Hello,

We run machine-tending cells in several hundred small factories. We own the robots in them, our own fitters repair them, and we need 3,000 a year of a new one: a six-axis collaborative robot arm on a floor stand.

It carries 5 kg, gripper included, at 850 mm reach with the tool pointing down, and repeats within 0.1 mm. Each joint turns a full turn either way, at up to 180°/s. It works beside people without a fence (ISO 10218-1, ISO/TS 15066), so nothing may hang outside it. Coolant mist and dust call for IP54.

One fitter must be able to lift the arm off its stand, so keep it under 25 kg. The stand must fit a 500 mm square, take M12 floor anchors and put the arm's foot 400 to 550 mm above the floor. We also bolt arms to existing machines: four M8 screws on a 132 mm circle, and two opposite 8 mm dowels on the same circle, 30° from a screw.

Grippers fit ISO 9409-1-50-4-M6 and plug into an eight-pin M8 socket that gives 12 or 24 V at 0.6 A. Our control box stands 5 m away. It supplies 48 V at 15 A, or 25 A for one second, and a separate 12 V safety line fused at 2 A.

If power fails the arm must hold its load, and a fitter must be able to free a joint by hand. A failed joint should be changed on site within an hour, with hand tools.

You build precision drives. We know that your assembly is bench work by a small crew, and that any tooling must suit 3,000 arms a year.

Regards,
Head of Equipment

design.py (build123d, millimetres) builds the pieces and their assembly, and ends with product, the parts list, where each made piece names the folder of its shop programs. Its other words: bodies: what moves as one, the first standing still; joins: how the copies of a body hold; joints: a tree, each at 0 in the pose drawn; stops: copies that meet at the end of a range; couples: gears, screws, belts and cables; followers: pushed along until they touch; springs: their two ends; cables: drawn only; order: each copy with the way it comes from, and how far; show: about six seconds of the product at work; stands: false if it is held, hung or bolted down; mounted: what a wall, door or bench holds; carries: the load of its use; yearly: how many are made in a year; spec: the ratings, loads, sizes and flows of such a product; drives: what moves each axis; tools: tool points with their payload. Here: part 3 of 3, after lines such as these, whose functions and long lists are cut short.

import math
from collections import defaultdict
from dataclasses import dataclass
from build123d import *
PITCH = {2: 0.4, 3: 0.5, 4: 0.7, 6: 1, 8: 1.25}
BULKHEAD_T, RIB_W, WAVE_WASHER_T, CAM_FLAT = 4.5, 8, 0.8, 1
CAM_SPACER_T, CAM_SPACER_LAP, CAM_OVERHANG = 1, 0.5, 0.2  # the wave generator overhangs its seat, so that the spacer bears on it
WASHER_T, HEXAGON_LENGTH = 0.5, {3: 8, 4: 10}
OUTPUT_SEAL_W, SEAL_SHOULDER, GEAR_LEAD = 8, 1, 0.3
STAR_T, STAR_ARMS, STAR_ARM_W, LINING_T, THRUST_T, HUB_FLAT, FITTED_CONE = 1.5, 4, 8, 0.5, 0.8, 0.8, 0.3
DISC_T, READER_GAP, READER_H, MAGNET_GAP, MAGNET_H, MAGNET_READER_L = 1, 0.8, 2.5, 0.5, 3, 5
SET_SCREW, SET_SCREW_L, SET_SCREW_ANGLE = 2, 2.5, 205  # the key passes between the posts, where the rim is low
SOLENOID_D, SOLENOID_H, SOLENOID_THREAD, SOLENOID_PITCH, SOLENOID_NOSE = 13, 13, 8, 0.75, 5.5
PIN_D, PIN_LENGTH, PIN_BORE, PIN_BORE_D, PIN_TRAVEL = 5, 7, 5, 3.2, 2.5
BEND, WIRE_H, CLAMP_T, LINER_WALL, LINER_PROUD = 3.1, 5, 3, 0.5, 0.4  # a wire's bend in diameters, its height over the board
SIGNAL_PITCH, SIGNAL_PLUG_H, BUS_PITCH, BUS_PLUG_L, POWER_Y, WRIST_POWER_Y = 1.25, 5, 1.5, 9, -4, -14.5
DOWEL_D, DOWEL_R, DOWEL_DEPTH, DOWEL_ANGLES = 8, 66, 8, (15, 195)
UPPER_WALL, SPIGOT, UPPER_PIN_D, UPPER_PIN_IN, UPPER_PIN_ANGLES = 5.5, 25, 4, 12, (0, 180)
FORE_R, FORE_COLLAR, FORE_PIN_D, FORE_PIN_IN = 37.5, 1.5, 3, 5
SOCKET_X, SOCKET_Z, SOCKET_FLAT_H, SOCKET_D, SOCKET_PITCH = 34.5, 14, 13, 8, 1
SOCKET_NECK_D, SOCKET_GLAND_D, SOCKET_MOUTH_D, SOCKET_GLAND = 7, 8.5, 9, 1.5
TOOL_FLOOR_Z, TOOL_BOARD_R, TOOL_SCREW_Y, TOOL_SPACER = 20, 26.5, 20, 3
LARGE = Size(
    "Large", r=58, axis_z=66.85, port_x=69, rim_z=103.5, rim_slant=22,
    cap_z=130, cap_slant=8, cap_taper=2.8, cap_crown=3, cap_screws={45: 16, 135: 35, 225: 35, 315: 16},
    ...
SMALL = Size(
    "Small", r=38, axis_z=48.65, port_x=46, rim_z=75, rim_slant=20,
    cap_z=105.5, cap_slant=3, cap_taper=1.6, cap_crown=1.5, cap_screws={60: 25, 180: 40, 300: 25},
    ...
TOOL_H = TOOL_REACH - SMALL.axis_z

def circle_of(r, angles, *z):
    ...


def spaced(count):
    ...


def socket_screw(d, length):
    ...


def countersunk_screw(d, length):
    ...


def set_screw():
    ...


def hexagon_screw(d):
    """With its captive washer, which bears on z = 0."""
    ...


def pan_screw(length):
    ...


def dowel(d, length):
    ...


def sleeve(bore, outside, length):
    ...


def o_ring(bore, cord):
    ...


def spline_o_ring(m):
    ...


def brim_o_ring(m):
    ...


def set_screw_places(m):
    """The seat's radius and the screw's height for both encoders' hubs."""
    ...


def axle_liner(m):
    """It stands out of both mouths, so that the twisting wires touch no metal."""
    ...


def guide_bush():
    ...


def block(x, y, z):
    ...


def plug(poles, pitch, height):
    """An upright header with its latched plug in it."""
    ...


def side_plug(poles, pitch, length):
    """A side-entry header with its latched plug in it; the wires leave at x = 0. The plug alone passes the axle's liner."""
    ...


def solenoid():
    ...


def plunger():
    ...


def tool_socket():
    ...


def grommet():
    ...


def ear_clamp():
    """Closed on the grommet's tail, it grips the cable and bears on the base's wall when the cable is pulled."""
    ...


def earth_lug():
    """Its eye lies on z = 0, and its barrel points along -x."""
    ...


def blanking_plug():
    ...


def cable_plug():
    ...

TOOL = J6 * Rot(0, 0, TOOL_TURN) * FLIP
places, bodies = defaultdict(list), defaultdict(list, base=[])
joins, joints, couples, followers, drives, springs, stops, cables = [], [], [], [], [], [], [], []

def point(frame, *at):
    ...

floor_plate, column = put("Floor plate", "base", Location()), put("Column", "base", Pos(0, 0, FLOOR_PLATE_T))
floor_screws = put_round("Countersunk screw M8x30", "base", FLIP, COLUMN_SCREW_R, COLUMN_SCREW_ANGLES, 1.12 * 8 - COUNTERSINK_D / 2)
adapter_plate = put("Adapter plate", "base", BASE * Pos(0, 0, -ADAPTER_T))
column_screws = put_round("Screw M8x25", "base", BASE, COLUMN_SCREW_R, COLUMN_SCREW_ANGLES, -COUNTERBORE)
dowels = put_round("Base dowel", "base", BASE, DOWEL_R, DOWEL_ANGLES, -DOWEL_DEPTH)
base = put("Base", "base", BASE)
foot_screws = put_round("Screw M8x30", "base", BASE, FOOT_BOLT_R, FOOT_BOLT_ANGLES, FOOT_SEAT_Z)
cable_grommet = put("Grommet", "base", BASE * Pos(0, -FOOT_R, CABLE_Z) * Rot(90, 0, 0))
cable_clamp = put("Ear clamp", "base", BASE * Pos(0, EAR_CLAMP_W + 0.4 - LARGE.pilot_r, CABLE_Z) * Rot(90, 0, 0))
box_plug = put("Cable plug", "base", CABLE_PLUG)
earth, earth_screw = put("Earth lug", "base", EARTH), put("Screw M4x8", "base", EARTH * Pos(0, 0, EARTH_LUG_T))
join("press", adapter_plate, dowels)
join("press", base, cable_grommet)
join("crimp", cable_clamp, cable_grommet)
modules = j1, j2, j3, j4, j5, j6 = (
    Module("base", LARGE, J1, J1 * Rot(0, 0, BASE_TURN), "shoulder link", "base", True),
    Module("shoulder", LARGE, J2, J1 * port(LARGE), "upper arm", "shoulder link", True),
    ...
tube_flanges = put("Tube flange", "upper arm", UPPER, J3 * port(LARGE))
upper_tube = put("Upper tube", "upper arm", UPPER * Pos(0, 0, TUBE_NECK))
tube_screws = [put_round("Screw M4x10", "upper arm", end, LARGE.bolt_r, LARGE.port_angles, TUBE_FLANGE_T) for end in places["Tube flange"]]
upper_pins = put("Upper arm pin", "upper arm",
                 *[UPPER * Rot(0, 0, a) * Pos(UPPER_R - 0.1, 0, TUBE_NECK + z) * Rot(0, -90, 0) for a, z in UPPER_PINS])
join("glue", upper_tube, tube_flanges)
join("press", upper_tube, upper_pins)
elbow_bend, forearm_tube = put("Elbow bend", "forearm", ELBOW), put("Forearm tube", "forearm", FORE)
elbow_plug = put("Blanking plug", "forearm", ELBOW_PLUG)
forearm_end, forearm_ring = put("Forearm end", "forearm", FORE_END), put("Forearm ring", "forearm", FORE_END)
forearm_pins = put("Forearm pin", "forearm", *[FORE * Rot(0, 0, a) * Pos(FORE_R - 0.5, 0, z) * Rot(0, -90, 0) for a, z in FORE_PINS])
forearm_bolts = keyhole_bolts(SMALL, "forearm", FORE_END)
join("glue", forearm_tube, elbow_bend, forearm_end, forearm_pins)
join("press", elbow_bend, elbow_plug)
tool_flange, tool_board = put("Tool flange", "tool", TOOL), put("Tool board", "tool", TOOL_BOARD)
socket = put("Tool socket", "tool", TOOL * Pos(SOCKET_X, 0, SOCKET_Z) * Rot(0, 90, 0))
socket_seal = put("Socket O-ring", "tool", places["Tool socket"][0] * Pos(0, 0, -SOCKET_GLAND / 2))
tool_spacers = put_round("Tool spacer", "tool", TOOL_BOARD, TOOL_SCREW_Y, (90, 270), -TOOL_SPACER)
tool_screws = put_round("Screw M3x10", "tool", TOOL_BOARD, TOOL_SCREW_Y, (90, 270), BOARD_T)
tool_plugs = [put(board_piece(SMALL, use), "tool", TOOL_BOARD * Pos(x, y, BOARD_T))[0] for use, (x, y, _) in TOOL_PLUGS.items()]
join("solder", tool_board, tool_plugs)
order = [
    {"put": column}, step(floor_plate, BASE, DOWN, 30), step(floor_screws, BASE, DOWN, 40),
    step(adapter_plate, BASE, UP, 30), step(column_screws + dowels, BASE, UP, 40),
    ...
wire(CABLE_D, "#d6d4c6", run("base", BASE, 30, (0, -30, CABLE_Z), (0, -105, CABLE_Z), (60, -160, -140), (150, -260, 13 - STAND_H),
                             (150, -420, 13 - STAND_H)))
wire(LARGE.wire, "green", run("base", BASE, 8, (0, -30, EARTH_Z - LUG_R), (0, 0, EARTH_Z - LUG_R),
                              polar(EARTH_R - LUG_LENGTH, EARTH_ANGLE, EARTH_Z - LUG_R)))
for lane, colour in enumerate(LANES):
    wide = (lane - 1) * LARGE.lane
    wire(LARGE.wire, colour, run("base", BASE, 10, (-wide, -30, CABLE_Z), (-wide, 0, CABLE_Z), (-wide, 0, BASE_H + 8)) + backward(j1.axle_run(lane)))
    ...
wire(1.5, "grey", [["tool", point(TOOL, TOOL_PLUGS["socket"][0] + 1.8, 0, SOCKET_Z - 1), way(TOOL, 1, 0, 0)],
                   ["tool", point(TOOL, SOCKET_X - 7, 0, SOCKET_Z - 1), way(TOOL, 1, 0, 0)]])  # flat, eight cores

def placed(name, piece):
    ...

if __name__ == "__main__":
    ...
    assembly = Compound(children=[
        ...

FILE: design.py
        *placed("Small axle liner", axle_liner(SMALL)),  # Small axle liner
        *placed("Small joint dowel", dowel(*SMALL.dowel)),  # Small joint dowel
        *placed("Solenoid", solenoid()),  # Solenoid
        *placed("Solenoid plunger", plunger()),  # Solenoid plunger
        *placed("Guide bush", guide_bush()),  # Guide bush
        *placed("Magnet reader", block(MAGNET_READER_L, 6, 3)),  # Magnet reader
        *placed("Motor relay", block(14, 13, 10.5)),  # Motor relay
        *placed("Signal plug", plug(2, SIGNAL_PITCH, SIGNAL_PLUG_H)),  # Signal plug
        *placed("Bus plug", side_plug(3, BUS_PITCH, BUS_PLUG_L)),  # Bus plug
        *placed("Encoder plug", plug(8, SIGNAL_PITCH, SIGNAL_PLUG_H)),  # Encoder plug
        *placed("Tool plug", plug(8, SIGNAL_PITCH, SIGNAL_PLUG_H)),  # Tool plug
        *placed("Tool socket", tool_socket()),  # Tool socket
        *placed("Socket O-ring", o_ring(SOCKET_NECK_D, 1)),  # Socket O-ring
        *placed("Cable plug", cable_plug()),  # Cable plug
        *placed("Grommet", grommet()),  # Grommet
        *placed("Ear clamp", ear_clamp()),  # Ear clamp
        *placed("Earth lug", earth_lug()),  # Earth lug
        *placed("Blanking plug", blanking_plug()),  # Blanking plug
        *placed("Tool spacer", sleeve(3.2, 6, TOOL_SPACER)),  # Tool spacer
        *placed("Base dowel", dowel(DOWEL_D, 14)),  # Base dowel
        *placed("Forearm pin", dowel(FORE_PIN_D, 6)),  # Forearm pin
        *placed("Upper arm pin", dowel(UPPER_PIN_D, 10)),  # Upper arm pin
        *placed("Set screw", set_screw()),  # Set screw
        *placed("Hexagon screw M4", hexagon_screw(4)),  # Hexagon screw M4
        *placed("Hexagon screw M3", hexagon_screw(3)),  # Hexagon screw M3
        *placed("Screw M2x5", socket_screw(2, 5)),  # Screw M2x5
        *placed("Screw M3x6", socket_screw(3, 6)),  # Screw M3x6
        *placed("Screw M3x10", socket_screw(3, 10)),  # Screw M3x10
        *placed("Screw M3x25", socket_screw(3, 25)),  # Screw M3x25
        *placed("Screw M3x30", socket_screw(3, 30)),  # Screw M3x30
        *placed("Screw M4x8", socket_screw(4, 8)),  # Screw M4x8
        *placed("Screw M4x10", socket_screw(4, 10)),  # Screw M4x10
        *placed("Screw M4x35", socket_screw(4, 35)),  # Screw M4x35
        *placed("Screw M8x25", socket_screw(8, 25)),  # Screw M8x25
        *placed("Screw M8x30", socket_screw(8, 30)),  # Screw M8x30
        *placed("Countersunk screw M8x30", countersunk_screw(8, 30)),  # Countersunk screw M8x30
        *placed("Cap screw M3x16", pan_screw(16)),  # Cap screw M3x16
        *placed("Cap screw M3x25", pan_screw(25)),  # Cap screw M3x25
        *placed("Cap screw M3x35", pan_screw(35)),  # Cap screw M3x35
        *placed("Cap screw M3x40", pan_screw(40)),  # Cap screw M3x40
    ])

ALUMINIUM, BRIGHT, GREY, BLUE = "aluminium 6061-T6", "aluminium", "#6f6e6c paint", "#93c0dc plastic"
PUSH_SOLENOID = "tubular push solenoid 13 x 13 with manual override, 12 V 6 W at 50 % duty, 0.9 N cold at its 2.5 mm stroke"


def made(name, material, finish, **more):
    return {name: {"folder": name.lower().replace(" ", "_"), "material": material, "finish": finish, **more}}


def bought(names, what, material=None, finish=None, grams=None, **more):
    said = {"bought": what, "material": material, "finish": finish, "grams": grams, **more}
    return {name: {key: value for key, value in said.items() if value} for name in names.split(", ")}


def thread(male, d, pitch, start, end):
    return {"male": male, "d": d, "pitch": pitch, "from": list(start), "to": list(end)}

def module_pieces(m, gear_size, motor, bearings, preload, amps, grams):
    n = m.name
    gear = f"strain wave reducer, hollow high-torque hat type with crossed roller bearing, size {gear_size}, 200 and 202 teeth"
    encoder = f"optical incremental encoder kit with index and commutation tracks, 3.3 V, {2 * m.disc_r} mm disc"
    connector = f"keyed connector, side entry, header and plug, {{}} poles at {m.pitch} mm, {amps} A, {2 * amps} A peak"
    output_threads = [thread(False, m.screw, PITCH[m.screw], (x, y, m.gear_z + m.spline_t), (x, y, m.spline_thread_end))
                      for x, y in circle_of(m.spline_bolt_r, spaced(m.spline_bolts))]
    disc_thread, magnet_thread = ([thread(False, SET_SCREW, PITCH[SET_SCREW], (r + SET_SCREW_L, 0, z), (r, 0, z))]
                                  for r, z in set_screw_places(m).values())
    return {
        **made(f"{n} housing", "aluminium A356", GREY),
        **made(f"{n} cap", "PP", BLUE),
        **made(f"{n} cap gasket", "foam", "black rubber"),
        **made(f"{n} slide ring", "PTFE", "#dcdcda plastic", flexible=True),
        **made(f"{n} flat ring", "rubber NBR", "black rubber"),
        **made(f"{n} output flange", "aluminium 7075-T6", BRIGHT),
        **made(f"{n} hollow axle", ALUMINIUM, BRIGHT),
        **made(f"{n} motor shaft", "alloy steel 42CrMo4", "steel"),
        **made(f"{n} gear adapter", ALUMINIUM, BRIGHT),
        **made(f"{n} brake hub", "alloy steel 42CrMo4", "steel"),
        **made(f"{n} brake star", "steel C45", "blackened steel"),
        **made(f"{n} thrust washer", "stainless steel 304", "steel"),
        **made(f"{n} heat plate", ALUMINIUM, BRIGHT),
        **made(f"{n} thermal pad", "silicone", "#c9a0b0 rubber"),
        **made(f"{n} drive board", "FR4", "green plastic"),
        **bought(f"{n} stator", motor, "electrical steel M270-35A", "copper", grams["stator"]),
        **bought(f"{n} rotor", motor, "steel", "blackened steel", grams["rotor"]),
        **bought(f"{n} circular spline", gear, "steel", "steel", grams["spline"]),
        **bought(f"{n} crossed roller inner", gear, "steel", "steel", grams["inner"], threads=output_threads),
        **bought(f"{n} crossed roller outer", gear, "steel", "blackened steel", grams["outer"]),
        **bought(f"{n} flexspline", gear, "steel", "steel", grams["hat"]),
        **bought(f"{n} wave generator", gear, "steel", "blackened steel", grams["cam"]),
        **bought(f"{n} cam spacer", f"hardened shim ring {m.motor_bearing[0]} x {2 * (m.cam_seat_r + CAM_SPACER_LAP):g} x {CAM_SPACER_T}",
                 "spring steel", "steel", grams["spacer"]),
        # All ball bearings are sealed on both sides.
        **bought(f"{n} motor bearing inner, {n} motor bearing outer", f"BEARING {bearings[0]}"),
        **bought(f"{n} axle bearing inner, {n} axle bearing outer", f"BEARING {bearings[1]}"),
        # The wave washer holds the shaft against the gear's thrust. It is drawn flat, 1 mm lower than when it is free
        **bought(f"{n} wave washer", f"wave washer for a {m.motor_bearing[1]} mm bearing, 1.8 high when free, {preload} N at {WAVE_WASHER_T}",
                 "spring steel", "blackened steel", 1),
        **bought(f"{n} shaft seal", "radial shaft seal {}x{}x{} NBR".format(*m.shaft_seal), "rubber NBR", "black rubber", 2),
        **bought(f"{n} front seal", "radial shaft seal {}x{}x{} NBR".format(*m.front_seal), "rubber NBR", "black rubber", 1.5),
        **bought(f"{n} output seal", f"radial shaft seal {2 * m.pilot_r:g}x{2 * m.seal_r}x{OUTPUT_SEAL_W} NBR", "rubber NBR", "black rubber",
                 grams["seal"]),
        **bought(f"{n} spline O-ring", "ORING {:g}x{:g}".format(*spline_o_ring(m))),
        **bought(f"{n} brim O-ring", "ORING {:g}x{:g}".format(*brim_o_ring(m))),
        **bought(f"{n} brake lining", f"friction washer {2 * m.hub_r} x {2 * m.star_r} x {LINING_T}, resin bonded, friction 0.3 dry",
                 "phenolic laminate", "#6b5238 plastic", grams["lining"]),
        **bought(f"{n} disc spring", "slotted " * (m is SMALL) + "disc spring, bearing series, {1} x {0} x {2}, {3} high when free".format(*m.disc_spring),
                 "spring steel", "blackened steel", grams["cone"], flexible=True),
        **bought(f"{n} circlip", f"circlip DIN 471 {2 * m.hub_r} x {m.circlip[1]}", "spring steel", "blackened steel", grams["clip"], flexible=True),
        **bought(f"{n} encoder disc", encoder, "aluminium", "chrome", grams["disc"], threads=disc_thread),
        **bought(f"{n} encoder reader", encoder, "PBT-GF30", "black plastic", 1),
        **bought(f"{n} magnet ring", f"absolute encoder magnet ring, read radially, {2 * m.magnet_r:g} mm on a steel hub",
                 "steel", "blackened steel", grams["magnet"], threads=magnet_thread),
        **bought(f"{n} joint dowel", "ISO2338 {}x{}".format(*m.dowel)),
        **bought(f"{n} axle liner", f"PTFE sleeving {2 * m.axle_bore_r} x {LINER_WALL}, cut to length", "PTFE", "white plastic", grams["liner"]),
        **bought(f"{n} wire clamp", f"flat wire clamp with rubber jaws that snaps onto a solder foot, {m.clamp_w} wide", "PA6", "black plastic", 0.5),
        **bought(f"{n} power plug", connector.format(2), "PA6", "black plastic", 2 * grams["pole"]),
        **bought(f"{n} motor plug", connector.format(3), "PA6", "black plastic", 3 * grams["pole"])}


def pose(*angles):
    return {module.name: angle for module, angle in zip(modules, angles)}


product = {
    "name": "Six-axis collaborative robot arm, 5 kg, on a column",
    "yearly": 3000,
    "pieces": {
        **made("Floor plate", "mild steel S235", "dark grey paint"),
        **made("Column", "aluminium 6063-T6", "#8f9998 paint"),
        **made("Adapter plate", ALUMINIUM, BRIGHT),
        **made("Base", ALUMINIUM, BRIGHT),
        **made("Tube flange", ALUMINIUM, BRIGHT),
        **made("Upper tube", ALUMINIUM, BRIGHT),
        **made("Elbow bend", "aluminium A356", GREY),
        **made("Forearm tube", ALUMINIUM, BRIGHT),
        **made("Forearm end", "aluminium 7075-T6", BRIGHT),
        **made("Forearm ring", "rubber NBR", "black rubber"),
        **made("Tool flange", ALUMINIUM, BRIGHT),
        **made("Tool board", "FR4", "green plastic"),
        **made("Brake pin", "alloy steel 42CrMo4", "steel"),
        **made("Brake spring", "spring steel", "steel"),
        **module_pieces(LARGE, 25, "frameless servo motor 85 x 17, 48 V, 1.5 N m at 12 A, 2.1 N m at 17 A", (6805, 6803), 135, 15,
                        dict(stator=340, rotor=200, spline=210, inner=380, outer=400, hat=110, cam=210, seal=45, disc=4, magnet=8,
                             cone=4.5, clip=3.3, lining=0.5, liner=5, pole=1.5, spacer=1.3)),
        **module_pieces(SMALL, 14, "frameless servo motor 51 x 10, 48 V, 0.3 N m at 2.5 A, 0.84 N m at 7 A", (6803, 6800), 70, 8,
                        dict(stator=103, rotor=27, spline=45, inner=100, outer=185, hat=42, cam=38, seal=20, disc=2, magnet=4,
                             cone=1, clip=1.3, lining=0.2, liner=2.3, pole=0.5, spacer=0.7)),
        **bought("Solenoid", PUSH_SOLENOID, "steel", "zinc steel", 10,
                 threads=[thread(True, SOLENOID_THREAD, SOLENOID_PITCH, (0, 0, 0), (0, 0, -SOLENOID_NOSE))]),
        **bought("Solenoid plunger", PUSH_SOLENOID, "steel", "steel", 2.4),
        **bought("Guide bush", "hardened drill bush DIN 179 A 5 x 8", "steel", "blackened steel", 1.9),
        **bought("Magnet reader", "absolute magnetic encoder reader, surface mount, 3.3 V, SPI", "PBT-GF30", "black plastic", 0.2),
        **bought("Motor relay", "power relay, surface mount, one changeover contact, 10 A on its rest side, 12 V 0.64 W coil",
                 "PBT-GF30", "black plastic", 4),
        **bought("Signal plug", "keyed connector, header and plug, 2 poles at 1.25 mm, 1 A", "PA6", "white plastic", 0.2),
        **bought("Bus plug", "keyed connector, side entry, header and plug, 3 poles at 1.5 mm, 2 A", "PA6", "white plastic", 0.4),
        **bought("Encoder plug", "keyed connector, header and plug, 8 poles at 1.25 mm, 1 A", "PA6", "white plastic", 0.5),
        **bought("Tool plug", "keyed connector, side entry, 8 poles at 1.25 mm, 1 A", "PA6", "white plastic", 0.5),
        **bought("Tool socket", "M8 panel connector, 8 pins, 30 V 1.5 A", "brass", "nickel", 5,
                 threads=[thread(True, SOCKET_D, SOCKET_PITCH, (0, 0, -SOCKET_GLAND), (0, 0, -7))]),
        **bought("Socket O-ring", f"ORING {SOCKET_NECK_D}x1"),
        **bought("Earth lug", "crimp ring terminal M4 for 1.5 mm2", "copper", "nickel", 0.6),
        **bought("Cable plug", "circular cable plug M23, 6 poles, 48 V 20 A", "zinc", "nickel", 90),
        **bought("Grommet", "strain relief grommet for 7.5 mm cable in a 10 mm hole", "rubber", "black rubber", 2),
        **bought("Ear clamp", "one-ear clamp 11.3, closes to 9.6", "stainless steel 304", "steel", 1.2),
        **bought("Blanking plug", "blanking plug for an 11 mm hole", "rubber", "black rubber", 0.5),
        **bought("Tool spacer", "spacer sleeve 3.2 x 6 x 3", "aluminium", BRIGHT, 0.2),
        **bought("Base dowel", "ISO2338 8x14"),
        **bought("Forearm pin", "ISO2338 3x6"),
        **bought("Upper arm pin", "ISO2338 4x10"),
        **bought("Set screw", f"ISO4026 M{SET_SCREW}x{SET_SCREW_L}"),
        **bought("Countersunk screw M8x30", "ISO10642 M8x30"),
        # All screws come with a locking patch. Hexagon screws: 3 and 1.3 N m. Caps: 0.12 N m.
        # Gear screws, 12.9: 4.5 and 2 N m, which puts 60 MPa of shear on their 12 and 10.5 mm of thread in the casting.
        **{name: entry for d, length in HEXAGON_LENGTH.items() for name, entry in bought(
            f"Hexagon screw M{d}", f"hexagon screw with captive small washer, ISO 10644, M{d} x {length}, 10.9", "steel", "zinc steel",
            {3: 0.9, 4: 1.9}[d], threads=[thread(True, d, PITCH[d], (0, 0, 0), (0, 0, WASHER_T - length))]).items()},
        **{name: {"bought": name.replace("Screw", "ISO4762"), "finish": "zinc steel"} for name in places if name.startswith("Screw")},
        **{f"Cap screw M3x{length}": {"bought": f"ISO7045 M3x{length}"} for length in (16, 25, 35)},
        **bought("Cap screw M3x40", "pan head screw DIN 7985 M3 x 40", "steel", "zinc steel", 2.2,
                 threads=[thread(True, 3, PITCH[3], (0, 0, 0), (0, 0, -40))])},
    "bodies": bodies,
    "joins": joins,
    "joints": joints,
    "stops": stops,
    "couples": couples,
    "followers": followers,
    "springs": springs,
    "drives": drives,
    "tools": [{"on": tool_flange[0], "at": point(TOOL, 0, 0, TOOL_H), "payload_kg": 5}],
    # 48 V, 15 A, 25 A for a second: from the control box by the cable plug and base cable. The controller keeps the axes' summed
    #   power under 1.2 kW; a bridge draws its motor's power from the rail, not its phase current. Red and black wires loop the rail
    #   from board to board: 1.5 mm2 to the elbow behind the box's 15 A fuse, 0.5 mm2 beyond it behind a 7 A fuse on the elbow's board.
    #   The box's brake resistor stays on the arm's side of the contactor, and each board has a suppressor diode.
    # 12 V stop line, 1.8 A: from the box's 2 A fuse, a core of the yellow cable. It alone feeds the gate drivers, the motor relays and the brake
    #   solenoids, and no motor can feed it. The pendant's stop button slows the arm; a timed safety relay then opens this line
    #   and, as the second channel, the 48 V contactor. Whatever the processors do, the bridges go dead, the relays close and the six pins rise.
    # RS-485: the twisted pair in the yellow cable; the tool board ends it with 120 ohms.
    # Earth: the base cable's green core, to the lug in the base.
    # On each drive board: 3.3 V 0.1 A from a 100 V step-down converter on the 48 V rail (logic, encoders).
    # Each motor: its board's three-phase bridge, by three leads; 17 A peak in large joints, 3.5 A in small ones. Two phases
    #   have a shunt and an amplifier that reads both ways.
    # Each brake solenoid: the stop line through a transistor with a freewheel diode, by two leads; 0.5 A to pull in, for a second at
    #   most, then chopped to a quarter to hold. The joints free their brakes one after another.
    # Motor relays, two on each large board: the stop line through a transistor that the processor holds on; 0.05 A each to pull in,
    #   then chopped to half. Their rest contacts join the motor's three phases. They open before the bridge starts, with the motor still.
    # Each motor encoder: A, B, index and three commutation tracks to timer inputs, by the grey cable.
    # Each output encoder's reader, the thermistor and the dividers that watch both rails sit on the board itself. When the rail
    #   falls, the processor stores its count of turns, and the brake keeps it true.
    # Tool board: 12 or 24 V at 0.6 A and 3.3 V by step-down; two outputs, two digital and two analogue inputs that bear 24 V, by a
    #   flat cable to the M8 socket.
    "cables": cables,
    "order": order,
    "show": [
        *[{"move": {f"{module.name} brake": PIN_TRAVEL}, "seconds": 0.1} for module in modules],
        {"move": pose(-25, 40, -30, 0, 10, 0), "seconds": 1},
        {"move": pose(-25, 25, -50, -35, 10, 0), "seconds": 0.7},
        {"move": pose(-25, 45, -30, 5, 10, 0), "seconds": 0.7},
        {"move": pose(75, 60, -20, 70, 80, 180), "seconds": 1.5},
        {"move": pose(75, 25, -50, -35, 10, 360), "seconds": 1.3},
        {"move": pose(0, 0, 0, 0, 0, 0), "seconds": 2.2},
        {"move": {f"{module.name} brake": 0 for module in modules}, "seconds": 0.2}],
    "carries": [{"on": tool_flange, "newtons": 50}],
    "stands": False,
    "mounted": floor_plate,  # by four floor anchors
    # The arm weighs 18.4 kg; column, adapter plate and their screws are estimated at 4.2 kg, the floor plate at 11.8 kg.
    "spec": {"grams": 34400, "volts": 48, "watts": 200, "ip": 54, "mates": [[tool_flange[0], "PCD 50"], [base[0], "PCD 132"]]},
}
